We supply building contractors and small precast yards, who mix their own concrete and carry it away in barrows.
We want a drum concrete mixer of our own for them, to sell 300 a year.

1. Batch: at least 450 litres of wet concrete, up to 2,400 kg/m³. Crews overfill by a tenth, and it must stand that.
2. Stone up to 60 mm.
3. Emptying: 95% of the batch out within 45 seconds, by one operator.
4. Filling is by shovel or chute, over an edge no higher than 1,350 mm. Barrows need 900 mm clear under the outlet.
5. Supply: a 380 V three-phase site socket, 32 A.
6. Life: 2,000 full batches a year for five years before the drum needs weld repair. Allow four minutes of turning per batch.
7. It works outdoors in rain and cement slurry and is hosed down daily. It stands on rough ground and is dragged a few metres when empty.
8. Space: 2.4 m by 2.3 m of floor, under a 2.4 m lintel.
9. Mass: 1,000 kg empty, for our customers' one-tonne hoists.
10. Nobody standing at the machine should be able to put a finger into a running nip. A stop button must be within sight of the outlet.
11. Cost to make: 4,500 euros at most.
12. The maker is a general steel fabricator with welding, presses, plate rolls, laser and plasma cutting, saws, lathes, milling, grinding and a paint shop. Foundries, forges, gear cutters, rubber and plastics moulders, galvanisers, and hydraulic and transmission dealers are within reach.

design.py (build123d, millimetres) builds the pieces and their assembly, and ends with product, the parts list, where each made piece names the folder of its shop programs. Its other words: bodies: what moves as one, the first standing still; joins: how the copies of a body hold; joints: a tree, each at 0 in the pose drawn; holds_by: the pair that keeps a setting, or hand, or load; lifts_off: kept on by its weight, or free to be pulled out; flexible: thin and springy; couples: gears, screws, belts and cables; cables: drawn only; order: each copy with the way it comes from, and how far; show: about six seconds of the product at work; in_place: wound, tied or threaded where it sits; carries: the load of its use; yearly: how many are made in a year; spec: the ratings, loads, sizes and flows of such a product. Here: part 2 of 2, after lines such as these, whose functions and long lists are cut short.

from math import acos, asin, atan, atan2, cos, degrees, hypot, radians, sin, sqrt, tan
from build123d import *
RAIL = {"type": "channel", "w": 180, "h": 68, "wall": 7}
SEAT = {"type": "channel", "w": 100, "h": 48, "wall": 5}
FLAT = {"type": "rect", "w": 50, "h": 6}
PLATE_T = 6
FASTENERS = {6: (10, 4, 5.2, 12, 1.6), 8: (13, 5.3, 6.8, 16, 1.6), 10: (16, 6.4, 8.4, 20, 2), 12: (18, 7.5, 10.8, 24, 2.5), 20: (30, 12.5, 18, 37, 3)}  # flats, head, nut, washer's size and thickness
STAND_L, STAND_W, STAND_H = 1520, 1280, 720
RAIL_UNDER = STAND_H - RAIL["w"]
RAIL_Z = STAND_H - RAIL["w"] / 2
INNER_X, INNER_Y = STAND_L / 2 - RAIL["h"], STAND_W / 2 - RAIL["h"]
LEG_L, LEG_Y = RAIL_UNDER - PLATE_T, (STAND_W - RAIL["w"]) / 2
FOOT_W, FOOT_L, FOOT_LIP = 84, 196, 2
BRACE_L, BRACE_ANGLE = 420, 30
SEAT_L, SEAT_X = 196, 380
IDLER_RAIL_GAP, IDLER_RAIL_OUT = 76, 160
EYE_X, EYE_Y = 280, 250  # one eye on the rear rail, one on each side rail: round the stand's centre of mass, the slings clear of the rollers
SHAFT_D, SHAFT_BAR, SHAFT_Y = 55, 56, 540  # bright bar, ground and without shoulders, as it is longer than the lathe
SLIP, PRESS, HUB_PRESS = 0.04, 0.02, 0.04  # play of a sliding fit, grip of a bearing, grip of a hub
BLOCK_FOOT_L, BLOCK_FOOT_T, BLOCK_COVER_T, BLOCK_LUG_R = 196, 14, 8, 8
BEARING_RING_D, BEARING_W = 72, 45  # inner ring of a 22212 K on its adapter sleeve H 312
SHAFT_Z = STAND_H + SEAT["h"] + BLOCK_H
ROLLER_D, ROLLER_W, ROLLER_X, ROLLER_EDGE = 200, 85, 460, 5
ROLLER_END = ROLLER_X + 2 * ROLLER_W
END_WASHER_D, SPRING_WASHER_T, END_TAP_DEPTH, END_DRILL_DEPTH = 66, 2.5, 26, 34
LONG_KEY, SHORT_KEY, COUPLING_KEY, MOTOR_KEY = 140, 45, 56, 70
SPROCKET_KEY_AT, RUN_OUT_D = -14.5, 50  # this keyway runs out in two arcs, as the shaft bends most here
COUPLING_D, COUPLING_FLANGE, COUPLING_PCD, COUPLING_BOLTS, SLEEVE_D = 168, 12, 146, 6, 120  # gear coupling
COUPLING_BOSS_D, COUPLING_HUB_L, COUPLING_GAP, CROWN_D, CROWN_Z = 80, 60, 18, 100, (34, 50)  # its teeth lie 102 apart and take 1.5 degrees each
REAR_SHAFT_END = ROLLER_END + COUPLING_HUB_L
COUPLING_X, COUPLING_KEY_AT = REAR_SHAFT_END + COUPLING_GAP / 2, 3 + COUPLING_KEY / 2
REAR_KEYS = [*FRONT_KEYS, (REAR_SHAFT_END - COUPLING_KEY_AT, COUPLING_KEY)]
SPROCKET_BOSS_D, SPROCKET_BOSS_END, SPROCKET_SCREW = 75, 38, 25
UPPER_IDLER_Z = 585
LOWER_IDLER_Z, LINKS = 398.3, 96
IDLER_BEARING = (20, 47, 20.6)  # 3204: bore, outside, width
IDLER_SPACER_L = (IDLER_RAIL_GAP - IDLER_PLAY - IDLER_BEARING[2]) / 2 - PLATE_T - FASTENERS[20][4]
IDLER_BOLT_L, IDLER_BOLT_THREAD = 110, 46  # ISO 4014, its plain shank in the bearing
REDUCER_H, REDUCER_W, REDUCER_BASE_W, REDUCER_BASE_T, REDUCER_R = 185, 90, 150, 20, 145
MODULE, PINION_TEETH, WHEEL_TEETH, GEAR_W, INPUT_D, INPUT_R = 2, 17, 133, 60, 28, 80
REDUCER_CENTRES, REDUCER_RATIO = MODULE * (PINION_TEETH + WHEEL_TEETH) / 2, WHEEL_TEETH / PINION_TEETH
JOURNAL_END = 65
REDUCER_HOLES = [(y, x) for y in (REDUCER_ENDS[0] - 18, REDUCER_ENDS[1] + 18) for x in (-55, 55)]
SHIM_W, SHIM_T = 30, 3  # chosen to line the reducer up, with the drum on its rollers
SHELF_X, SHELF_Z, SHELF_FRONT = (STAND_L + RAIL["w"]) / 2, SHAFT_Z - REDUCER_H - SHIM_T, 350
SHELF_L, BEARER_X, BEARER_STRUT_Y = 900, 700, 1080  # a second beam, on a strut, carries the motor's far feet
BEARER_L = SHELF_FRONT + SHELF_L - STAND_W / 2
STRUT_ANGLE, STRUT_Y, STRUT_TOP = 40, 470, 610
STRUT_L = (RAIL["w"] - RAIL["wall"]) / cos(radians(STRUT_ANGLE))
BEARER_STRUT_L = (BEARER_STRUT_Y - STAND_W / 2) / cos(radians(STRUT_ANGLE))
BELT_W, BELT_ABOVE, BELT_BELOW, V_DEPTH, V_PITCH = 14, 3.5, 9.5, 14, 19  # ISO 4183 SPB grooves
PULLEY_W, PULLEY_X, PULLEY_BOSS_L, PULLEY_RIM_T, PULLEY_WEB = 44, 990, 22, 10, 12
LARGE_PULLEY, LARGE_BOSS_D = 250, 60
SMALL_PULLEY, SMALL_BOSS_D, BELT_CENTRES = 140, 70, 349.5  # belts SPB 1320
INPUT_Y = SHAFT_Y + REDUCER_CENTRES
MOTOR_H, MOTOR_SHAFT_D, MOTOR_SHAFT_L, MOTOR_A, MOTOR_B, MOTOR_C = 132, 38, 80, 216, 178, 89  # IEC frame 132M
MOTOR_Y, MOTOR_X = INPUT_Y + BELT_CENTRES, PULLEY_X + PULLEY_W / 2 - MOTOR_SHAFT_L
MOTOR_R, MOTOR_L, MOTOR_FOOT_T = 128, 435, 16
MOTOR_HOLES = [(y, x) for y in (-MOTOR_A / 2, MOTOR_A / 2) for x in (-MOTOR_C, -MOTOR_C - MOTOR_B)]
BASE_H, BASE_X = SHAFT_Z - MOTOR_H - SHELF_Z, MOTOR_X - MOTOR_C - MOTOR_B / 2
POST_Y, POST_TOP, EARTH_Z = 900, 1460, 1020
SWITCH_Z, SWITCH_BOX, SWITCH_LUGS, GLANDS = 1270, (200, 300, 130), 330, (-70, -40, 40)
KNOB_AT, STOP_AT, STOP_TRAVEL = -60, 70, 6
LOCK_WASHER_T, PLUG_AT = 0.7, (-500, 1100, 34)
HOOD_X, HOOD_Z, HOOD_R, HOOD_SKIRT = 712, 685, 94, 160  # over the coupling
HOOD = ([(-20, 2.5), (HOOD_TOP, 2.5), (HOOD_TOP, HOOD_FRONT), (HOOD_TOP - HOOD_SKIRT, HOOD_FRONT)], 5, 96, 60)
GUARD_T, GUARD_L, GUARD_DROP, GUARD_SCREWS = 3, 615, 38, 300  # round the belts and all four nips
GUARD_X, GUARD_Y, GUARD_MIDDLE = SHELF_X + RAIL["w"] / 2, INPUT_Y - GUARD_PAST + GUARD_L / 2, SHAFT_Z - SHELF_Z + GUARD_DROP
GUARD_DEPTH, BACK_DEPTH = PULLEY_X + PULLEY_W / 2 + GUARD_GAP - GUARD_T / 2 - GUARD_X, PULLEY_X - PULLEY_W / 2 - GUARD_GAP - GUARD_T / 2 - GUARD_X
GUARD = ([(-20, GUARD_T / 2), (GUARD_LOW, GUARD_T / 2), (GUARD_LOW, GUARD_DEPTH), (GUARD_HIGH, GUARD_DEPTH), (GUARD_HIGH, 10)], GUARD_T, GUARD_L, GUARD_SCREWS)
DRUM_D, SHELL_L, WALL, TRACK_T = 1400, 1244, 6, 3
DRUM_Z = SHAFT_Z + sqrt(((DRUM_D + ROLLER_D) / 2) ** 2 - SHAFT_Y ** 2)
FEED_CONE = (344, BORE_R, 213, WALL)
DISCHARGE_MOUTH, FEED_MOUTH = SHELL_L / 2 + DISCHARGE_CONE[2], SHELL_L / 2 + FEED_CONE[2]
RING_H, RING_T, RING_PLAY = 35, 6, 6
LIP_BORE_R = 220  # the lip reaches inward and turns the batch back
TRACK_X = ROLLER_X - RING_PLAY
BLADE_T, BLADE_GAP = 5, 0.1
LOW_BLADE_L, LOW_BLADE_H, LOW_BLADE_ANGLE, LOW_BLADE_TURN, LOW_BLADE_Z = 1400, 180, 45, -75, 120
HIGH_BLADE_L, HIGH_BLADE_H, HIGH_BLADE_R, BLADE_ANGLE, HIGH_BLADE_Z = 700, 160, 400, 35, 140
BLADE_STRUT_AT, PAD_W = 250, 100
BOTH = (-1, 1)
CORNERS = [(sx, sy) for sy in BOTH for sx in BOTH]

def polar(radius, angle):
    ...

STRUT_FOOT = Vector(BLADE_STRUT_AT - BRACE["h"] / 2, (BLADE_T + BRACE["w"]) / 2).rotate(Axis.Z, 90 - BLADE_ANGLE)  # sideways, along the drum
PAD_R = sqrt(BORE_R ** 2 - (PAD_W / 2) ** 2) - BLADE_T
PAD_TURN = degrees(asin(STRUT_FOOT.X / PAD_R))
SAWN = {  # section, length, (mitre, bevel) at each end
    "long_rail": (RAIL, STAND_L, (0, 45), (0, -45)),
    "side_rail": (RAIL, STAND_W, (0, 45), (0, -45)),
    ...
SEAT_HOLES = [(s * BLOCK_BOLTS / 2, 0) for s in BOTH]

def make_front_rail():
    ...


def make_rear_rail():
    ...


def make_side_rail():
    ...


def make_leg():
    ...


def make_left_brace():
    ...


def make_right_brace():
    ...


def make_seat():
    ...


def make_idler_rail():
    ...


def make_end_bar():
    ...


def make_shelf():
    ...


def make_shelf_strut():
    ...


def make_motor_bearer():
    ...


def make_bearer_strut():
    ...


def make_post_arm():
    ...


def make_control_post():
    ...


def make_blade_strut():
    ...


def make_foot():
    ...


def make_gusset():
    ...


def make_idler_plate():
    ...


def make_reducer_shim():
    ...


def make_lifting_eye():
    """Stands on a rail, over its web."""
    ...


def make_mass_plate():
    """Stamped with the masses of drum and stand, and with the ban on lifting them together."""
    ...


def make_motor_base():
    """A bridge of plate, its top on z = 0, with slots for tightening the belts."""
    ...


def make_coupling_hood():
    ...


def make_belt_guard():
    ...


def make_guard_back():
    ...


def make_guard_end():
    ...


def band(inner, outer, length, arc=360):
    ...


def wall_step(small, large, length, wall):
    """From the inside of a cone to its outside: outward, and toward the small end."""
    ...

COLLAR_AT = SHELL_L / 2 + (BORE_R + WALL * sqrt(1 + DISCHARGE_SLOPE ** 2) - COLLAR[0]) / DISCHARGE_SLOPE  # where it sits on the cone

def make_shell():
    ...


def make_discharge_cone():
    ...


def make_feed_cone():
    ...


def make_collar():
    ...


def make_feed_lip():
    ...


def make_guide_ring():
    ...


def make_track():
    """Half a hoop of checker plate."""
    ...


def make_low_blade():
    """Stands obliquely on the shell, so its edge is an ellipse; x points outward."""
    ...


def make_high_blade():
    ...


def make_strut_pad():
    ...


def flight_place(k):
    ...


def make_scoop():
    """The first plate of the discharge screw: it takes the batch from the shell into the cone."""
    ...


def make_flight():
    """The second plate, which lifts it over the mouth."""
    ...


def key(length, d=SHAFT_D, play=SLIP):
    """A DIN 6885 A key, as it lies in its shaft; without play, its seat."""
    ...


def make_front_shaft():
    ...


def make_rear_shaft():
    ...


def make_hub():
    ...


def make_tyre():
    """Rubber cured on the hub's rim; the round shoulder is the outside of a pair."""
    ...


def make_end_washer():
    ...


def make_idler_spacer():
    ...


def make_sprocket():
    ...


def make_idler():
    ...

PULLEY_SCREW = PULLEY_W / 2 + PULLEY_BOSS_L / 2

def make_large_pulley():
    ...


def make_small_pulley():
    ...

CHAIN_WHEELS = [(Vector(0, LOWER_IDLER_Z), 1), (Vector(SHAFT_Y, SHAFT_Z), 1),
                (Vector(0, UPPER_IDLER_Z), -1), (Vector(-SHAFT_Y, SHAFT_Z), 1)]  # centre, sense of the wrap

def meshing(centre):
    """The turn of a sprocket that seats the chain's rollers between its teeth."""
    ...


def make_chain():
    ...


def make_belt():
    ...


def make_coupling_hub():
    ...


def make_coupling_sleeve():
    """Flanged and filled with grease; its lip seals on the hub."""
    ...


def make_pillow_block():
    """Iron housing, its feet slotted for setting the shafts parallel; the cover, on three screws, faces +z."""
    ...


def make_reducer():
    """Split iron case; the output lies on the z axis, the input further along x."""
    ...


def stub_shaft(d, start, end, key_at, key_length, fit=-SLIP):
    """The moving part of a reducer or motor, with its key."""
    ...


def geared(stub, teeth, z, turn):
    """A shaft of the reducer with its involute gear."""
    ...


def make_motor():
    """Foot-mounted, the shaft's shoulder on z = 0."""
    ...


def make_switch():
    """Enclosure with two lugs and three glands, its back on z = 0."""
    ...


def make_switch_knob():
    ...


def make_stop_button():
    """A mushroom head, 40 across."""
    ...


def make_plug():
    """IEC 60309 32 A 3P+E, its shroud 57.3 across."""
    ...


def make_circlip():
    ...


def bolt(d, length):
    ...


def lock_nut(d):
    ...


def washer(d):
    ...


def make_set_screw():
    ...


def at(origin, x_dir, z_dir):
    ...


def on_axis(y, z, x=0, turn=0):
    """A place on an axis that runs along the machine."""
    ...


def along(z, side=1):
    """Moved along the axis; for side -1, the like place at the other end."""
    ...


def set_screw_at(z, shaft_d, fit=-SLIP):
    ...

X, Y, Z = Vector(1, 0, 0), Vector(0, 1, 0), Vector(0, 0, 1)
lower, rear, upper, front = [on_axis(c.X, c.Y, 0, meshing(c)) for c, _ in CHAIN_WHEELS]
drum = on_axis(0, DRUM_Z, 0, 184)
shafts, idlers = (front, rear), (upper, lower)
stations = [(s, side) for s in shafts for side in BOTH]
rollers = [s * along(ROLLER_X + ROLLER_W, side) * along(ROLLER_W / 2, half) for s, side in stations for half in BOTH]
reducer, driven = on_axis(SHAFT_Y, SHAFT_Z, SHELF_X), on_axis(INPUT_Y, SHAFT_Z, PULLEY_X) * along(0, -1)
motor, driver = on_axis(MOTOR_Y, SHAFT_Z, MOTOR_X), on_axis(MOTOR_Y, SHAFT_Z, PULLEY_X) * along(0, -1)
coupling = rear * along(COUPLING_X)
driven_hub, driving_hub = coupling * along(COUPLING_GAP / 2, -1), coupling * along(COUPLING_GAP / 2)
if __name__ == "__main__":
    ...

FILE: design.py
    wheel_at, pinion_at = SHELF_X - COUPLING_X - COUPLING_GAP / 2, PULLEY_X - SHELF_X
    coupling_bolts = [coupling * place for place in PolarLocations(COUPLING_PCD / 2, COUPLING_BOLTS)]
    switch = at((-STAND_L / 2, POST_Y, SWITCH_Z), -Y, -X)
    earth = switch * Pos(0, EARTH_Z - SWITCH_Z)
    hood = at((HOOD_X, STAND_W / 2, HOOD_Z), Z, Y)

    guard_back = at((GUARD_X, GUARD_Y, SHELF_Z - GUARD_DROP), Z, X)
    guard = guard_back * along(GUARD_T)
    switch_screws = [switch * Pos(0, s * SWITCH_LUGS / 2, 5) for s in BOTH]
    guard_screws = [p * Pos(0, s * pitch / 2, t) for p, (_, t, _, pitch) in ((hood, HOOD), (guard, GUARD)) for s in BOTH]
    earth_screw = earth * along(FASTENERS[6][4])
    half_turns = (Rot(0, 0, 0), Rot(0, 0, 180))
    brace = polar(BRACE_L / 2, BRACE_ANGLE)
    strut = polar(STRUT_L / 2, STRUT_ANGLE)
    bearer_strut = polar(BEARER_STRUT_L / 2, STRUT_ANGLE)
    low_blade = Rot(0, 0, LOW_BLADE_TURN) * Pos(0, 0, LOW_BLADE_Z) * Rot(90 + LOW_BLADE_ANGLE, 0, 0)
    high_blades = [drum * t * Rot(0, 0, LOW_BLADE_TURN + 90) * Pos(0, 0, HIGH_BLADE_Z) * Rot(90 - BLADE_ANGLE, 0, 0) for t in half_turns]
    blade_strut = Pos(HIGH_BLADE_R - HIGH_BLADE_H / 2 + SAWN["blade_strut"][1] / 2, BLADE_STRUT_AT, BLADE_T / 2) * Rot(90, 0, 0)
    strut_pad = Rot(BLADE_ANGLE - 90, 0, 0) * Rot(0, 0, PAD_TURN) * Pos(PAD_R, 0, STRUT_FOOT.Y) * Rot(0, 90, 0)
    block_bolts = [(sx * SEAT_X, sy * SHAFT_Y + y) for sx, sy in CORNERS for y, _ in SEAT_HOLES]
    foot_bolts = ([(Pos(x, y, STAND_H + SEAT["h"]), BLOCK_FOOT_T, SEAT["wall"]) for x, y in block_bolts]
                  + [(Pos(SHELF_X + x, SHAFT_Y + y, SHELF_Z), SHIM_T + REDUCER_BASE_T, RAIL["wall"]) for y, x in REDUCER_HOLES])
    motor_bolts = [Pos(MOTOR_X + x, MOTOR_Y + y, SHAFT_Z - MOTOR_H) for y, x in MOTOR_HOLES]
    idler_bolts = [on_axis(0, z) for z in (UPPER_IDLER_Z, LOWER_IDLER_Z)]
    end_bolts = [front * along(ROLLER_END, -1), front * along(ROLLER_END), rear * along(ROLLER_END, -1), rear * along(REAR_SHAFT_END)]
    set_screws = [*[s * along(0, -1) * set_screw_at(SPROCKET_SCREW, SHAFT_BAR, 0) for s in shafts],
                  driven * set_screw_at(PULLEY_SCREW, INPUT_D), driver * set_screw_at(PULLEY_SCREW, MOTOR_SHAFT_D)]
    idler_bore, idler_outside, idler_width = IDLER_BEARING

    def copies(piece, places):
        return [place * piece for place in places]

    assembly = Compound(children=[
        at((0, -STAND_W / 2, RAIL_Z), X, Y) * make_front_rail(),  # Front rail-1
        at((0, STAND_W / 2, RAIL_Z), -X, -Y) * make_rear_rail(),  # Rear rail-1
        *copies(make_side_rail(), [at((s * STAND_L / 2, 0, RAIL_Z), Y, -s * X) for s in BOTH]),  # Side rail
        *copies(make_leg(), [at((sx * STAND_L / 2, sy * LEG_Y, PLATE_T + LEG_L / 2), Z, -sx * X) for sx, sy in CORNERS]),  # Leg
        *copies(make_foot(), [Pos(sx * (INNER_X - FOOT_LIP + FOOT_W / 2), sy * LEG_Y) for sx, sy in CORNERS]),  # Foot
        *copies(make_gusset(), [at((sx * INNER_X, sy * (STAND_W - PLATE_T) / 2, RAIL_UNDER), -sx * X, -sx * Y) for sx, sy in CORNERS]),  # Gusset
        *copies(make_left_brace(), [t * at((brace.X - INNER_X, brace.Y - INNER_Y, STAND_H), (-brace.X, brace.Y, 0), -Z) for t in half_turns]),  # Left brace
        *copies(make_right_brace(), [t * at((INNER_X - brace.X, brace.Y - INNER_Y, STAND_H), -brace, -Z) for t in half_turns]),  # Right brace
        *copies(make_seat(), [at((sx * SEAT_X, sy * SHAFT_Y, STAND_H + SEAT["h"]), Y, -Z) for sx, sy in CORNERS]),  # Seat
        *copies(make_idler_rail(), [at((s * IDLER_RAIL_GAP / 2, -IDLER_RAIL_OUT / 2, RAIL_UNDER), s * Y, -Z) for s in BOTH]),  # Idler rail
        at((0, -STAND_W / 2 - IDLER_RAIL_OUT - FLAT["h"] / 2, RAIL_UNDER - FLAT["w"] / 2), X, Y) * make_end_bar(),  # End bar-1
        *copies(make_idler_plate(), [on_axis(0, 0, s * (IDLER_RAIL_GAP - PLATE_T) / 2) for s in BOTH]),  # Idler plate
        at((SHELF_X, SHELF_FRONT + SHELF_L / 2, SHELF_Z), Y, -Z) * make_shelf(),  # Shelf-1
        at((STAND_L / 2 + strut.X, STRUT_Y, STRUT_TOP - strut.Y), (strut.X, 0, strut.Y), Y) * make_shelf_strut(),  # Shelf strut-1
        at((BASE_X, MOTOR_Y, SHELF_Z), Y, Z) * make_motor_base(),  # Motor base-1
        at((BEARER_X, (STAND_W + BEARER_L) / 2, SHELF_Z), Y, -Z) * make_motor_bearer(),  # Motor bearer-1
        at((INNER_X + 5, BEARER_STRUT_Y - bearer_strut.X, SHELF_Z - SEAT["wall"] - bearer_strut.Y), (0, bearer_strut.X, bearer_strut.Y), X) * make_bearer_strut(),  # Bearer strut-1
        at((-STAND_L / 2, (STAND_W / 2 + POST_Y) / 2, RAIL_Z), Y, X) * make_post_arm(),  # Post arm-1
        at((-STAND_L / 2, POST_Y, (RAIL_Z + POST_TOP) / 2), Z, X) * make_control_post(),  # Control post-1
        *copies(make_lifting_eye(), [*[at((s * STAND_L / 2, s * EYE_Y, STAND_H), -s * Y, -s * X) for s in BOTH], at((EYE_X, STAND_W / 2, STAND_H), X, -Y)]),  # Lifting eye
        *copies(make_mass_plate(), [at((s * STAND_L / 2, s * EYE_Y, RAIL_Z), s * Y, s * X) for s in BOTH]),  # Mass plate

        drum * along(-SHELL_L / 2) * make_shell(),  # Shell-1
        drum * along(-DISCHARGE_MOUTH) * make_discharge_cone(),  # Discharge cone-1
        drum * Rot(0, 0, -25) * along(COLLAR_AT, -1) * make_collar(),  # Collar-1
        drum * along(-FEED_MOUTH, -1) * make_feed_cone(),  # Feed cone-1

        drum * along(FEED_MOUTH - wall_step(*FEED_CONE).Y) * make_feed_lip(),  # Feed lip-1
        *copies(make_guide_ring(), [drum * along(TRACK_X - RING_T, s) for s in BOTH]),  # Guide ring
        *copies(make_track(), [drum * along(TRACK_X, s) * t for s in BOTH for t in half_turns]),  # Track
        *copies(make_low_blade(), [drum * t * low_blade for t in half_turns]),  # Low blade
        *copies(make_high_blade(), [h * Pos(HIGH_BLADE_R, 0, 0) for h in high_blades]),  # High blade
        *copies(make_blade_strut(), [h * along(0, s) * blade_strut for h in high_blades for s in BOTH]),  # Blade strut
        *copies(make_strut_pad(), [h * along(0, s) * strut_pad for h in high_blades for s in BOTH]),  # Strut pad
        *copies(make_scoop(), [drum * t * flight_place(0) for t in half_turns]),  # Scoop

        *copies(make_flight(), [drum * t * flight_place(1) for t in half_turns]),  # Flight

        front * make_front_shaft(),  # Front shaft-1
        rear * make_rear_shaft(),  # Rear shaft-1
        *copies(key(LONG_KEY), [s * along(ROLLER_END - ROLLER_W, side) for s, side in stations]),  # Long key
        *copies(key(SHORT_KEY, SHAFT_BAR), [s * along(SPROCKET_KEY_AT) for s in shafts]),  # Short key
        rear * along(REAR_KEYS[-1][0]) * key(COUPLING_KEY),  # Coupling key-1
        *copies(make_sprocket(), [s * along(0, -1) for s in shafts]),  # Sprocket
        *copies(make_pillow_block(), [at((sx * SEAT_X, sy * SHAFT_Y, SHAFT_Z), sx * Y, sx * X) for sx, sy in CORNERS]),  # Pillow block
        *copies(band((SHAFT_D - PRESS) / 2, BEARING_RING_D / 2, BEARING_W), [s * along(SEAT_X - BEARING_W / 2, side) for s, side in stations]),  # Pillow block ring
        *copies(make_hub(), rollers),  # Hub
        *copies(make_tyre(), rollers),  # Tyre
        *copies(make_end_washer(), end_bolts),  # End washer
        *copies(band(6.1, 10.5, SPRING_WASHER_T), [p * along(PLATE_T) for p in end_bolts]),  # Spring washer
        *copies(bolt(12, 25), [p * along(PLATE_T + SPRING_WASHER_T) for p in end_bolts]),  # End bolt
        *copies(make_coupling_hub(), (driven_hub, driving_hub)),  # Coupling hub
        *copies(make_coupling_sleeve(), (driven_hub, driving_hub)),  # Coupling sleeve
        *copies(bolt(8, 35), [p * along(COUPLING_FLANGE, -1) for p in coupling_bolts]),  # Coupling bolt
        *copies(lock_nut(8), [p * along(COUPLING_FLANGE) for p in coupling_bolts]),  # Coupling nut
        *copies(make_set_screw(), set_screws),  # Set screw

        *copies(make_idler(), idlers),  # Idler
        *copies(band(idler_outside / 2 - 9, idler_outside / 2, idler_width), [p * along(-idler_width / 2) for p in idlers]),  # Idler bearing outer
        *copies(band(idler_bore / 2, idler_outside / 2 - 9.05, idler_width), [p * along(-idler_width / 2) for p in idlers]),  # Idler bearing inner
        *copies(make_circlip(), [p * along(idler_width / 2) for p in idlers]),  # Circlip
        *copies(make_idler_spacer(), [p * along(idler_width / 2, s) for p in idler_bolts for s in BOTH]),  # Idler spacer
        *copies(bolt(20, IDLER_BOLT_L), [p * along(IDLER_RAIL_GAP / 2 + FASTENERS[20][4]) for p in idler_bolts]),  # Idler bolt
        *copies(washer(20), [p * along(z, s) for p in idler_bolts for z in (idler_width / 2 + IDLER_SPACER_L, IDLER_RAIL_GAP / 2) for s in BOTH]),  # Idler washer
        *copies(lock_nut(20), [p * along(IDLER_RAIL_GAP / 2 + FASTENERS[20][4], -1) for p in idler_bolts]),  # Idler nut
        on_axis(0, 0) * make_chain(),  # Chain-1

        *copies(make_reducer_shim(), [Pos(SHELF_X, SHAFT_Y + y, SHELF_Z) * Rot(0, 0, 90) for y, _ in REDUCER_HOLES[::2]]),  # Reducer shim
        reducer * make_reducer(),  # Reducer-1
        driving_hub * geared(stub_shaft(SHAFT_D, 0, wheel_at + JOURNAL_END, COUPLING_KEY_AT, COUPLING_KEY, HUB_PRESS), WHEEL_TEETH, wheel_at, -meshing(CHAIN_WHEELS[1][0])),  # Reducer output-1
        driven * geared(stub_shaft(INPUT_D, -PULLEY_W / 2, pinion_at + JOURNAL_END, 5, SHORT_KEY), PINION_TEETH, pinion_at, 0),  # Reducer input-1
        driven * make_large_pulley(),  # Large pulley-1
        motor * make_motor(),  # Motor-1
        driver * stub_shaft(MOTOR_SHAFT_D, -PULLEY_W / 2, PULLEY_X - MOTOR_X + 200, (MOTOR_SHAFT_L - PULLEY_W) / 2, MOTOR_KEY),  # Motor shaft-1
        driver * make_small_pulley(),  # Small pulley-1
        *copies(make_belt(), [on_axis(INPUT_Y, SHAFT_Z, PULLEY_X + s * V_PITCH / 2) for s in BOTH]),  # Belt
        *copies(washer(12), [p * along(foot) for p, foot, _ in foot_bolts[:8]]),  # Block washer
        *copies(bolt(12, 45), [p * along(foot + FASTENERS[12][4]) for p, foot, _ in foot_bolts[:8]]),  # Block bolt
        *copies(bolt(12, 50), [p * along(foot) for p, foot, _ in foot_bolts[8:]]),  # Reducer bolt
        *copies(washer(12), [p * along(web, -1) for p, _, web in foot_bolts]),  # Foot washer
        *copies(lock_nut(12), [p * along(web + FASTENERS[12][4], -1) for p, _, web in foot_bolts]),  # Foot nut
        *copies(bolt(10, 40), [p * along(PLATE_T + FASTENERS[10][4], -1) for p in motor_bolts]),  # Motor bolt
        *copies(washer(10), [p * along(z, s) for z, s in ((MOTOR_FOOT_T, 1), (PLATE_T, -1)) for p in motor_bolts]),  # Motor washer
        *copies(lock_nut(10), [p * along(MOTOR_FOOT_T + FASTENERS[10][4]) for p in motor_bolts]),  # Motor nut

        switch * make_switch(),  # Switch-1
        switch * Pos(0, KNOB_AT, SWITCH_BOX[2]) * make_switch_knob(),  # Switch knob-1
        switch * Pos(0, STOP_AT, SWITCH_BOX[2]) * make_stop_button(),  # Stop button-1
        hood * make_coupling_hood(),  # Coupling hood-1
        guard_back * make_guard_back(),  # Guard back-1
        guard * make_belt_guard(),  # Belt guard-1
        *copies(make_guard_end(), [guard * at((GUARD_MIDDLE, s * GUARD_L / 2, GUARD_DEPTH / 2 + 5), X, s * Y) for s in BOTH]),  # Guard end
        *copies(bolt(6, 12), [p * along(LOCK_WASHER_T) for p in switch_screws]),  # Switch screw
        *copies(bolt(6, 16), [p * along(LOCK_WASHER_T) for p in guard_screws]),  # Guard screw
        earth * washer(6),  # Earth tag-1
        *copies(band(3.2, 5.5, LOCK_WASHER_T), [earth_screw, *switch_screws, *guard_screws]),  # Lock washer
        earth_screw * along(LOCK_WASHER_T) * bolt(6, 10),  # Earth screw-1
        at(PLUG_AT, Z, X) * make_plug(),  # Plug-1
    ])


def names(piece, *numbers):
    return [f"{piece}-{n}" for n in numbers]


def put(copies, way=None, travel=300):
    return {"put": copies, "from": list(way), "travel": travel} if way else {"put": copies}


def group(name, *steps):
    return {"group": name, "steps": list(steps)}


def way(place, direction):
    return (place * Pos(direction)).position - place.position


def outward(k):
    """From the drum's axis toward a high blade."""
    return way(drum * Rot(0, 0, 180 * k - 90 + LOW_BLADE_TURN), X)


def shaft_copies(n):
    """What turns with the front (1) or the rear (2) shaft."""
    return [*[c for piece in ("Long key", "Pillow block ring", "End washer", "Spring washer", "End bolt") for c in names(piece, 2 * n - 1, 2 * n)],
            *[c for piece in ("Hub", "Tyre") for c in names(piece, *range(4 * n - 3, 4 * n + 1))],
            f"Short key-{n}", f"Sprocket-{n}", f"Set screw-{n}"]


def shaft_steps(n, name, place):
    steps = [put([name]), put([f"Short key-{n}"], way(place, X), 30), put([f"Sprocket-{n}"], -X, 700), put([f"Set screw-{n}"], -way(place, Y), 30)]
    for k, out in ((2 * n - 1, -X), (2 * n, X)):
        steps += [put([f"Pillow block-{k}", f"Pillow block ring-{k}"], out, 400),
                  put([f"Long key-{k}"], way(place, X), 30), put([f"@roller {2 * k - 1}"], out), put([f"@roller {2 * k}"], out)]
        if k == 4:
            steps += [put(["Coupling key-1"], way(place, X), 30), put(["Coupling hub-1", "Coupling sleeve-1"], out)]
        steps += [put([f"{piece}-{k}"], out, 50) for piece in ("End washer", "Spring washer", "End bolt")]
    return steps


BLACK, RED, GREEN = "#1c1c1e paint", "#d0100e paint", "#1f5a48 paint"
STAND_PIECES = {"Front rail": 1, "Rear rail": 1, "Side rail": 2, "Leg": 4, "Foot": 4, "Gusset": 4, "Left brace": 2, "Right brace": 2, "Seat": 4,
                "Idler rail": 2, "End bar": 1, "Idler plate": 2, "Shelf": 1, "Shelf strut": 1, "Motor base": 1,
                "Motor bearer": 1, "Bearer strut": 1, "Post arm": 1, "Control post": 1, "Lifting eye": 3, "Mass plate": 2}
DRUM_PIECES = {"Shell": 1, "Discharge cone": 1, "Collar": 1, "Feed cone": 1, "Feed lip": 1, "Guide ring": 2, "Track": 4,
               "Low blade": 2, "High blade": 2, "Blade strut": 4, "Strut pad": 4, "Scoop": 2, "Flight": 2}
WEAR_PIECES = ("Shell", "Discharge cone", "Feed cone", "Low blade", "High blade", "Scoop", "Flight")
MATERIALS = {**{p: ("mild steel S235", BLACK) for p in (*STAND_PIECES, "Reducer shim", "End washer", "Coupling hood", "Belt guard", "Guard back", "Guard end")},
             **{p: ("structural steel S355" if p in WEAR_PIECES else "mild steel S235", RED) for p in DRUM_PIECES},
             **{p: ("alloy steel 42CrMo4", BLACK) for p in ("Front shaft", "Rear shaft")},  # bar bought quenched and tempered
             **{p: ("steel C45", "blackened steel") for p in ("Sprocket", "Idler", "Idler spacer")},  # the spacers of cold-drawn tube, as they bear the bolt's preload
             **{p: ("cast iron", BLACK) for p in ("Hub", "Large pulley", "Small pulley")},
             "Tyre": ("rubber NR", "#2b2b2b rubber")}
BLOCK = "pillow block for a 55 shaft, spherical roller bearing 22212 K on adapter sleeve H 312, locating, felt seals"
IDLER_UNIT = "double-row ball bearing 3204-2RS"
COUPLING = "half of a crowned-tooth gear coupling, 1400 Nm, bore 55 H7, greased and sealed"
REDUCER = "spur gear reducer 7.8:1, 150 centres, output shaft 55, case-hardened gears, 1100 Nm"
MOTOR = "induction motor IEC 132M B3, 380 V 7.5 kW 1440 r/min, IP55"
SWITCH = ("reversing starter 380 V 7.5 kW, IP55, with cable glands: selector switch, latching emergency stop, interlocked contactors "
          "with 3 s change-over delay and no-volt release, motor circuit breaker 13-18 A")
CORNER_PIECES = [("Front rail-1", "Side rail-1", "Left brace-1"), ("Front rail-1", "Side rail-2", "Right brace-1"),
                 ("Rear rail-1", "Side rail-1", "Right brace-2"), ("Rear rail-1", "Side rail-2", "Left brace-2")]
WELDS = [  # MAG
    *[pair for k, (rail, side, brace) in enumerate(CORNER_PIECES, 1) for pair in (
        (rail, side), (f"Leg-{k}", side), (f"Leg-{k}", rail), (f"Foot-{k}", f"Leg-{k}"), (f"Gusset-{k}", f"Leg-{k}"), (f"Gusset-{k}", rail),
        (brace, rail), (brace, side), (f"Seat-{k}", rail), (f"Seat-{k}", brace))],
    *[(f"Idler rail-{k}", other) for k in (1, 2) for other in ("Front rail-1", "Rear rail-1", "End bar-1", f"Idler plate-{k}")],
    ("Shelf-1", "Side rail-2"), ("Shelf strut-1", "Shelf-1"), ("Shelf strut-1", "Leg-4"), ("Motor base-1", "Shelf-1"),
    ("Motor bearer-1", "Rear rail-1"), ("Bearer strut-1", "Motor bearer-1"), ("Bearer strut-1", "Leg-4"), ("Motor base-1", "Motor bearer-1"),
    ("Post arm-1", "Rear rail-1"), ("Control post-1", "Post arm-1"),
    *[(f"Scoop-{k}", other) for k in (1, 2) for other in (f"Flight-{k}", "Discharge cone-1", "Shell-1")],
    *[(c, "Shell-1") for c in ("Discharge cone-1", "Feed cone-1", *names("Guide ring", 1, 2), *names("Track", 1, 2, 3, 4),
                               *names("Low blade", 1, 2), *names("Strut pad", 1, 2, 3, 4))],
    *[(f"Blade strut-{k}", other) for k in (1, 2, 3, 4) for other in (f"High blade-{(k + 1) // 2}", f"Strut pad-{k}")],
    *[(c, "Discharge cone-1") for c in ("Collar-1", *names("Flight", 1, 2))], ("Feed lip-1", "Feed cone-1"),
    *[(f"Guard end-{k}", "Belt guard-1") for k in (1, 2)],
    *[(f"{piece}-{k}", f"Side rail-{k}") for piece in ("Lifting eye", "Mass plate") for k in (1, 2)], ("Lifting eye-3", "Rear rail-1")]
FLANGE = range(1, COUPLING_BOLTS + 1)
BATCH, BATCH_ARM, MOTOR_TORQUE = 11800, 300, 49700  # N, mm off centre while it is lifted, N mm
MOTOR_GLAND, SUPPLY_GLAND, EARTH_GLAND = (Vector(-(STAND_L + SWITCH_BOX[2]) / 2, POST_Y - x, SWITCH_Z - SWITCH_BOX[1] / 2 - 20) for x in GLANDS[::-1])
DRUM_TURN = LARGE_PULLEY / SMALL_PULLEY * REDUCER_RATIO * DRUM_D / ROLLER_D * 360  # degrees of the motor for one turn of the drum

product = {
    "name": "Reversing drum concrete mixer",
    "yearly": 300,
    "pieces": {
        **{p: {"folder": p.lower().replace(" ", "_"), "material": material, "finish": finish} for p, (material, finish) in MATERIALS.items()},
        "Pillow block": {"bought": BLOCK, "material": "cast iron", "finish": BLACK, "grams": 4300},
        "Pillow block ring": {"bought": BLOCK, "material": "bearing steel 100Cr6"},
        "Coupling hub": {"bought": COUPLING, "material": "alloy steel 42CrMo4", "finish": "blackened steel"},
        "Coupling sleeve": {"bought": COUPLING, "material": "steel C45", "finish": "blackened steel"},
        "Idler bearing outer": {"bought": IDLER_UNIT, "material": "bearing steel 100Cr6"},
        "Idler bearing inner": {"bought": IDLER_UNIT, "material": "bearing steel 100Cr6"},
        "Circlip": {"bought": "circlip DIN 472 47x1.75", "material": "spring steel", "finish": "blackened steel", "flexible": True},
        "Long key": {"bought": f"parallel key DIN 6885 A 16x10x{LONG_KEY}", "material": "steel C45"},
        "Short key": {"bought": f"parallel key DIN 6885 A 16x10x{SHORT_KEY}", "material": "steel C45"},
        "Coupling key": {"bought": f"parallel key DIN 6885 A 16x10x{COUPLING_KEY}", "material": "steel C45"},
        "Chain": {"bought": f"roller chain ISO 606 20A, {LINKS} links", "material": "steel C45", "finish": "blackened steel", "grams": 11500},
        "Belt": {"bought": "V-belt SPB 1320", "material": "rubber CR", "finish": "black rubber"},
        "Reducer": {"bought": REDUCER, "material": "cast iron", "finish": GREEN, "grams": 55000},
        "Reducer output": {"bought": REDUCER, "material": "alloy steel 42CrMo4"},
        "Reducer input": {"bought": REDUCER, "material": "alloy steel 42CrMo4"},
        "Motor": {"bought": MOTOR, "material": "cast iron", "finish": GREEN, "grams": 75000},
        "Motor shaft": {"bought": MOTOR, "material": "steel C45"},
        "Switch": {"bought": SWITCH, "material": "PC V0", "finish": "grey plastic", "grams": 4000},
        "Stop button": {"bought": SWITCH, "material": "PA6", "finish": "red plastic"},
        "Switch knob": {"bought": SWITCH, "material": "PA6", "finish": "black plastic"},
        "Plug": {"bought": "plug IEC 60309 3P+E, 380 V 32 A", "material": "PA6", "finish": "red plastic", "grams": 280},
        "Earth tag": {"bought": "ring terminal M6", "material": "copper"},
        "Lock washer": {"bought": "toothed lock washer DIN 6798 A M6", "material": "spring steel", "finish": "zinc steel"},
        "Spring washer": {"bought": "spring lock washer DIN 127 B M12", "material": "spring steel", "finish": "zinc steel"},
        "Set screw": {"bought": "ISO4026 M8x10"},  # cup point, set with thread-locking compound
        "End bolt": {"bought": "ISO4017 M12x25"},
        "Coupling bolt": {"bought": "ISO4017 M8x35"},
        "Coupling nut": {"bought": "ISO7040 M8"},
        "Block bolt": {"bought": "ISO4017 M12x45", "finish": "blackened steel"},
        "Block washer": {"bought": "ISO7089 M12", "finish": "blackened steel"},
        "Reducer bolt": {"bought": "ISO4017 M12x50", "finish": "blackened steel"},
        "Foot washer": {"bought": "ISO7089 M12"},
        "Foot nut": {"bought": "ISO7040 M12", "finish": "blackened steel"},

        "Idler bolt": {"bought": f"hexagon bolt ISO 4014 M20x{IDLER_BOLT_L} 8.8", "material": "bolt steel 23MnB4", "finish": "blackened steel",
                       "threads": [{"male": True, "d": 20, "pitch": 2.5, "from": [0, 0, IDLER_BOLT_THREAD - IDLER_BOLT_L], "to": [0, 0, -IDLER_BOLT_L]}]},
        "Idler washer": {"bought": "ISO7089 M20", "finish": "blackened steel"},
        "Idler nut": {"bought": "ISO7040 M20", "finish": "blackened steel"},
        "Motor bolt": {"bought": "ISO4017 M10x40"},
        "Motor washer": {"bought": "ISO7089 M10"},
        "Motor nut": {"bought": "ISO7040 M10"},
        "Switch screw": {"bought": "ISO4017 M6x12"},
        "Guard screw": {"bought": "ISO4017 M6x16"},
        "Earth screw": {"bought": "ISO4017 M6x10"},
    },
    "bodies": {
        "stand": ["Front rail-1"],
        "drum": [c for p, count in DRUM_PIECES.items() for c in names(p, *range(1, count + 1))],
        "front shaft": ["Front shaft-1", *shaft_copies(1)],
        "rear shaft": ["Rear shaft-1", *shaft_copies(2), "Coupling key-1", *names("Coupling hub", 1, 2), *names("Coupling sleeve", 1, 2),
                       *names("Coupling bolt", *FLANGE), *names("Coupling nut", *FLANGE), "Reducer output-1"],  # the sleeves tilt as the shaft bends
        "upper idler": ["Idler-1", "Idler bearing outer-1", "Circlip-1"],
        "lower idler": ["Idler-2", "Idler bearing outer-2", "Circlip-2"],
        "reducer input": ["Reducer input-1", "Large pulley-1", "Set screw-3"],
        "rotor": ["Motor shaft-1", "Small pulley-1", "Set screw-4"],
        "knob": ["Switch knob-1"],
        "button": ["Stop button-1"],
    },
    "joins": [
        *[[a, b, "weld"] for a, b in WELDS],
        *[[f"Tyre-{k}", f"Hub-{k}", "overmould"] for k in range(1, 9)],
        *[[f"Pillow block ring-{k}", "Front shaft-1" if k < 3 else "Rear shaft-1", "press"] for k in (1, 2, 3, 4)],  # driven up its taper sleeve to an interference
        *[[f"Hub-{k}", "Front shaft-1" if k < 5 else "Rear shaft-1", "press"] for k in range(1, 9)],
        ["Coupling hub-1", "Rear shaft-1", "press"], ["Coupling hub-2", "Reducer output-1", "press"],
        *[[f"Idler bearing outer-{k}", f"Idler-{k}", "press"] for k in (1, 2)],
    ],

    "joints": [  # the motor (60 mm) and the lower idler (50 mm) also slide in slots until their bolts clamp them
        *[{"name": body, "type": "hinge", "on": "stand", "moves": body, "at": [x, y, z], "axis": [1, 0, 0]} for body, x, y, z in (
            ("rotor", MOTOR_X, MOTOR_Y, SHAFT_Z), ("reducer input", SHELF_X, INPUT_Y, SHAFT_Z), ("rear shaft", 0, SHAFT_Y, SHAFT_Z),
            ("front shaft", 0, -SHAFT_Y, SHAFT_Z), ("upper idler", 0, 0, UPPER_IDLER_Z), ("lower idler", 0, 0, LOWER_IDLER_Z))],
        {"name": "drum", "type": "hinge", "on": "stand", "moves": "drum", "at": [0, 0, DRUM_Z], "axis": [1, 0, 0], "lifts_off": True},  # it floats 6 mm each way
        {"name": "switch", "type": "hinge", "on": "stand", "moves": "knob", "at": [-STAND_L / 2, POST_Y, SWITCH_Z + KNOB_AT], "axis": [1, 0, 0],
         "range": [-60, 60], "holds_by": ["Switch knob-1", "Switch-1"]},
        {"name": "stop", "type": "slide", "on": "stand", "moves": "button", "at": [-STAND_L / 2, POST_Y, SWITCH_Z + STOP_AT], "axis": [1, 0, 0],
         "range": [0, STOP_TRAVEL], "holds_by": ["Stop button-1", "Switch-1"]},
    ],
    "couples": [
        {"follows": "reducer input", "drive": "rotor", "between": ["Large pulley-1", "Small pulley-1"], "belt": "Belt-1"},
        {"follows": "rear shaft", "drive": "reducer input", "ratio": -1 / REDUCER_RATIO, "between": ["Reducer output-1", "Reducer input-1"]},
        {"follows": "front shaft", "drive": "rear shaft", "ratio": 1, "between": ["Sprocket-1", "Sprocket-2"], "belt": "Chain-1"},
        {"follows": "upper idler", "drive": "rear shaft", "between": ["Idler-1", "Sprocket-2"], "belt": "Chain-1", "crossed": True},
        {"follows": "lower idler", "drive": "rear shaft", "between": ["Idler-2", "Sprocket-2"], "belt": "Chain-1"},
        {"follows": "drum", "drive": "rear shaft", "between": ["Track-3", "Tyre-7"], "friction": True},  # all eight tyres drive, pressed by the drum's weight
    ],
    "cables": [
        {"d": 15, "finish": "black rubber", "through": [
            ["stand", SUPPLY_GLAND, -Z], ["stand", [-STAND_L / 2, POST_Y + 50, 250], -Z], ["stand", PLUG_AT, X]]},
        {"d": 13, "finish": "black rubber", "through": [  # motor, 4 x 2.5 mm2, along the rear rail
            ["stand", MOTOR_GLAND, -Z], ["stand", [-600, STAND_W / 2 + 12, STAND_H - 20], X], ["stand", [250, STAND_W / 2 + 12, STAND_H - 20], X],
            ["stand", [MOTOR_X - 450, MOTOR_Y, SHAFT_Z + MOTOR_R + 35], X], ["stand", [MOTOR_X - 200, MOTOR_Y, SHAFT_Z + MOTOR_R + 35], X]]},
        {"d": 4, "finish": "green plastic", "through": [  # earth of the stand
            ["stand", EARTH_GLAND, -Z], ["stand", [-STAND_L / 2 - 3, POST_Y + 6, EARTH_Z], -Y]]},
    ],
    "order": [
        put(["Front rail-1"]), put(names("Side rail", 1, 2), Y), put(["Rear rail-1"], Y),
        put(names("Leg", 1, 2, 3, 4), -Z), put(names("Gusset", 1, 2, 3, 4), -Z), put(names("Foot", 1, 2, 3, 4), -Z),
        put([*names("Left brace", 1, 2), *names("Right brace", 1, 2)], Z), put(names("Seat", 1, 2, 3, 4), Z),
        put(names("Lifting eye", 1, 2, 3), Z), put(["Mass plate-1"], -X), put(["Mass plate-2"], X),
        put(names("Idler rail", 1, 2), -Z), put(["End bar-1"], -Y), put(names("Idler plate", 1, 2), Z, 500),
        put(["Shelf-1"], X), put(["Shelf strut-1"], -Z), put(["Motor bearer-1"], Y), put(["Bearer strut-1"], Y), put(["Motor base-1"], Z),
        put(["Post arm-1"], Y), put(["Control post-1"], Z),

        *[group(f"blade {k}", put([f"High blade-{k}"]), *[put(names(piece, 2 * k - 1, 2 * k), outward(k), 200)
                                                          for piece in ("Blade strut", "Strut pad")]) for k in (1, 2)],
        group("discharge end", put(["Discharge cone-1"]), put(names("Flight", 1, 2), X, 600), put(names("Scoop", 1, 2), X, 600), put(["Collar-1"], -X)),
        group("drum", put(["Shell-1"]), put(names("Low blade", 1, 2), X, 1400),
              *[{"put": [f"@blade {k}"], "path": [-350 * outward(k), 1400 * X]} for k in (1, 2)],
              put(["Guide ring-1"], -X), put(["Guide ring-2"], X), put(["Track-1"], -X), put(["Track-2"], -X), put(["Track-3"], X), put(["Track-4"], X),
              put(["@discharge end"], -X, 500), put(["Feed cone-1"], X), put(["Feed lip-1"], X)),

        *[group(f"roller {k}", put([f"Hub-{k}"]), put([f"Tyre-{k}"], X, 100)) for k in range(1, 9)],  # the tyre is moulded in place
        group("front shaft", *shaft_steps(1, "Front shaft-1", front)),
        group("rear shaft", *shaft_steps(2, "Rear shaft-1", rear)),
        put(["@front shaft"], Z), put(["@rear shaft"], Z),

        *[step for k in (1, 2) for step in (
            group(f"idler {k}", put([f"Idler-{k}"]), put([f"Idler bearing outer-{k}", f"Idler bearing inner-{k}"], X, 50), put([f"Circlip-{k}"], X, 30),
                  put([f"Idler spacer-{2 * k - 1}"], -X, 30), put([f"Idler spacer-{2 * k}"], X, 30),
                  put([f"Idler washer-{4 * k - 3}"], -X, 30), put([f"Idler washer-{4 * k - 2}"], X, 30)),
            put([f"@idler {k}"], Z if k == 1 else -Z, 200),
            put([f"Idler washer-{4 * k}"], X, 60), put([f"Idler bolt-{k}"], X, 130), put([f"Idler washer-{4 * k - 1}"], -X, 60), put([f"Idler nut-{k}"], -X, 60))],
        {"put": ["Chain-1"], "in_place": "threaded"},

        group("reducer", put(["Reducer-1", "Reducer output-1", "Reducer input-1"]), put(["Coupling hub-2", "Coupling sleeve-2"], -X, 100)),
        put(names("Reducer shim", 1, 2), Z, 50), put(["@reducer"], X),
        *[{"put": [f"{piece}-{k}"], "path": [reach * X, 150 * (Y if way(rear * Rot(0, 0, (k - 1) * 360 / COUPLING_BOLTS), X).Y > 0 else -Y), 300 * Z]}
          for piece, reach in (("Coupling bolt", -38), ("Coupling nut", 15)) for k in FLANGE],
        put(names("Block washer", *range(1, 9)), Z),
        put(names("Block bolt", *range(1, 9)), Z), *[{"put": names("Reducer bolt", *pair), "path": [60 * Z, 30 * out, 300 * Z]} for pair, out in (((1, 2), -Y), ((3, 4), Y))],
        *[step for piece in ("Foot washer", "Foot nut") for step in (
            {"put": names(piece, 1, 3, 5, 7), "path": [-24.5 * Z, -100 * Y]},
            {"put": names(piece, 2, 4, 6, 8), "path": [-24.5 * Z, 100 * Y]},
            put(names(piece, 9, 10, 11, 12), -Z, 100))],
        put(["Motor-1", "Motor shaft-1"], Z),
        *[step for k, out in enumerate((X, -X, X, -X), 1) for step in (
            group(f"motor bolt {k}", put([f"Motor bolt-{k}"]), put([f"Motor washer-{k + 4}"], Z, 50)),
            {"put": [f"@motor bolt {k}"], "path": [-38.3 * Z, 150 * out]})],
        *[{"put": names(piece, *pair), "path": [17 * Z, 100 * out]} for piece in ("Motor washer", "Motor nut") for pair, out in (((1, 2), -Y), ((3, 4), Y))],
        put(["Guard back-1"], X, 150), put(["Large pulley-1", "Small pulley-1"], X, 100), put(names("Set screw", 3, 4), -Z, 30),
        {"put": names("Belt", 1, 2), "in_place": "wound"},  # endless, laid on with the motor slid forward
        group("belt guard", put(["Belt guard-1"]), put(["Guard end-1"], Y, 30), put(["Guard end-2"], -Y, 30)),
        put(["@belt guard"], X, 150), put(names("Lock washer", 6, 7), X, 30), put(names("Guard screw", 3, 4), X, 30),

        put(["Coupling hood-1"], Z), put(names("Lock washer", 4, 5), Y, 30), put(names("Guard screw", 1, 2), Y, 30),
        put(["Switch-1", "Switch knob-1", "Stop button-1"], -X, 100), put(["Earth tag-1"], -X, 30), put(names("Lock washer", 1, 2, 3), -X, 30),
        put(["Earth screw-1", *names("Switch screw", 1, 2)], -X, 30),
        put(["Plug-1"], Z, 100), put(["@drum"], Z, 800),
    ],
    "show": [  # forward mixes, reverse discharges
        {"move": {"switch": 60}, "seconds": 0.3}, {"move": {"rotor": 0.75 * DRUM_TURN}, "seconds": 3, "steady": True},
        {"move": {"switch": -60}, "seconds": 0.5}, {"move": {"rotor": 0.25 * DRUM_TURN}, "seconds": 2, "steady": True},
        {"move": {"stop": STOP_TRAVEL}, "seconds": 0.2}, {"move": {"switch": 0, "stop": 0}, "seconds": 0.3},
    ],
    "carries": [{"on": ["Shell-1"], "newtons": BATCH}],
    "spec": {"volts": 380, "watts": 7500, "ip": 44,
             "work": [{"drive": "rotor", "by": "motor", "out": "drum", "newtons": BATCH * BATCH_ARM, "rated": MOTOR_TORQUE}],
             "flows": [{"of": "concrete", "in": [FEED_MOUTH - 60, 0, DRUM_Z - LIP_BORE_R], "out": [60 - DISCHARGE_MOUTH, 0, DRUM_Z], "bore": 60}]},
}
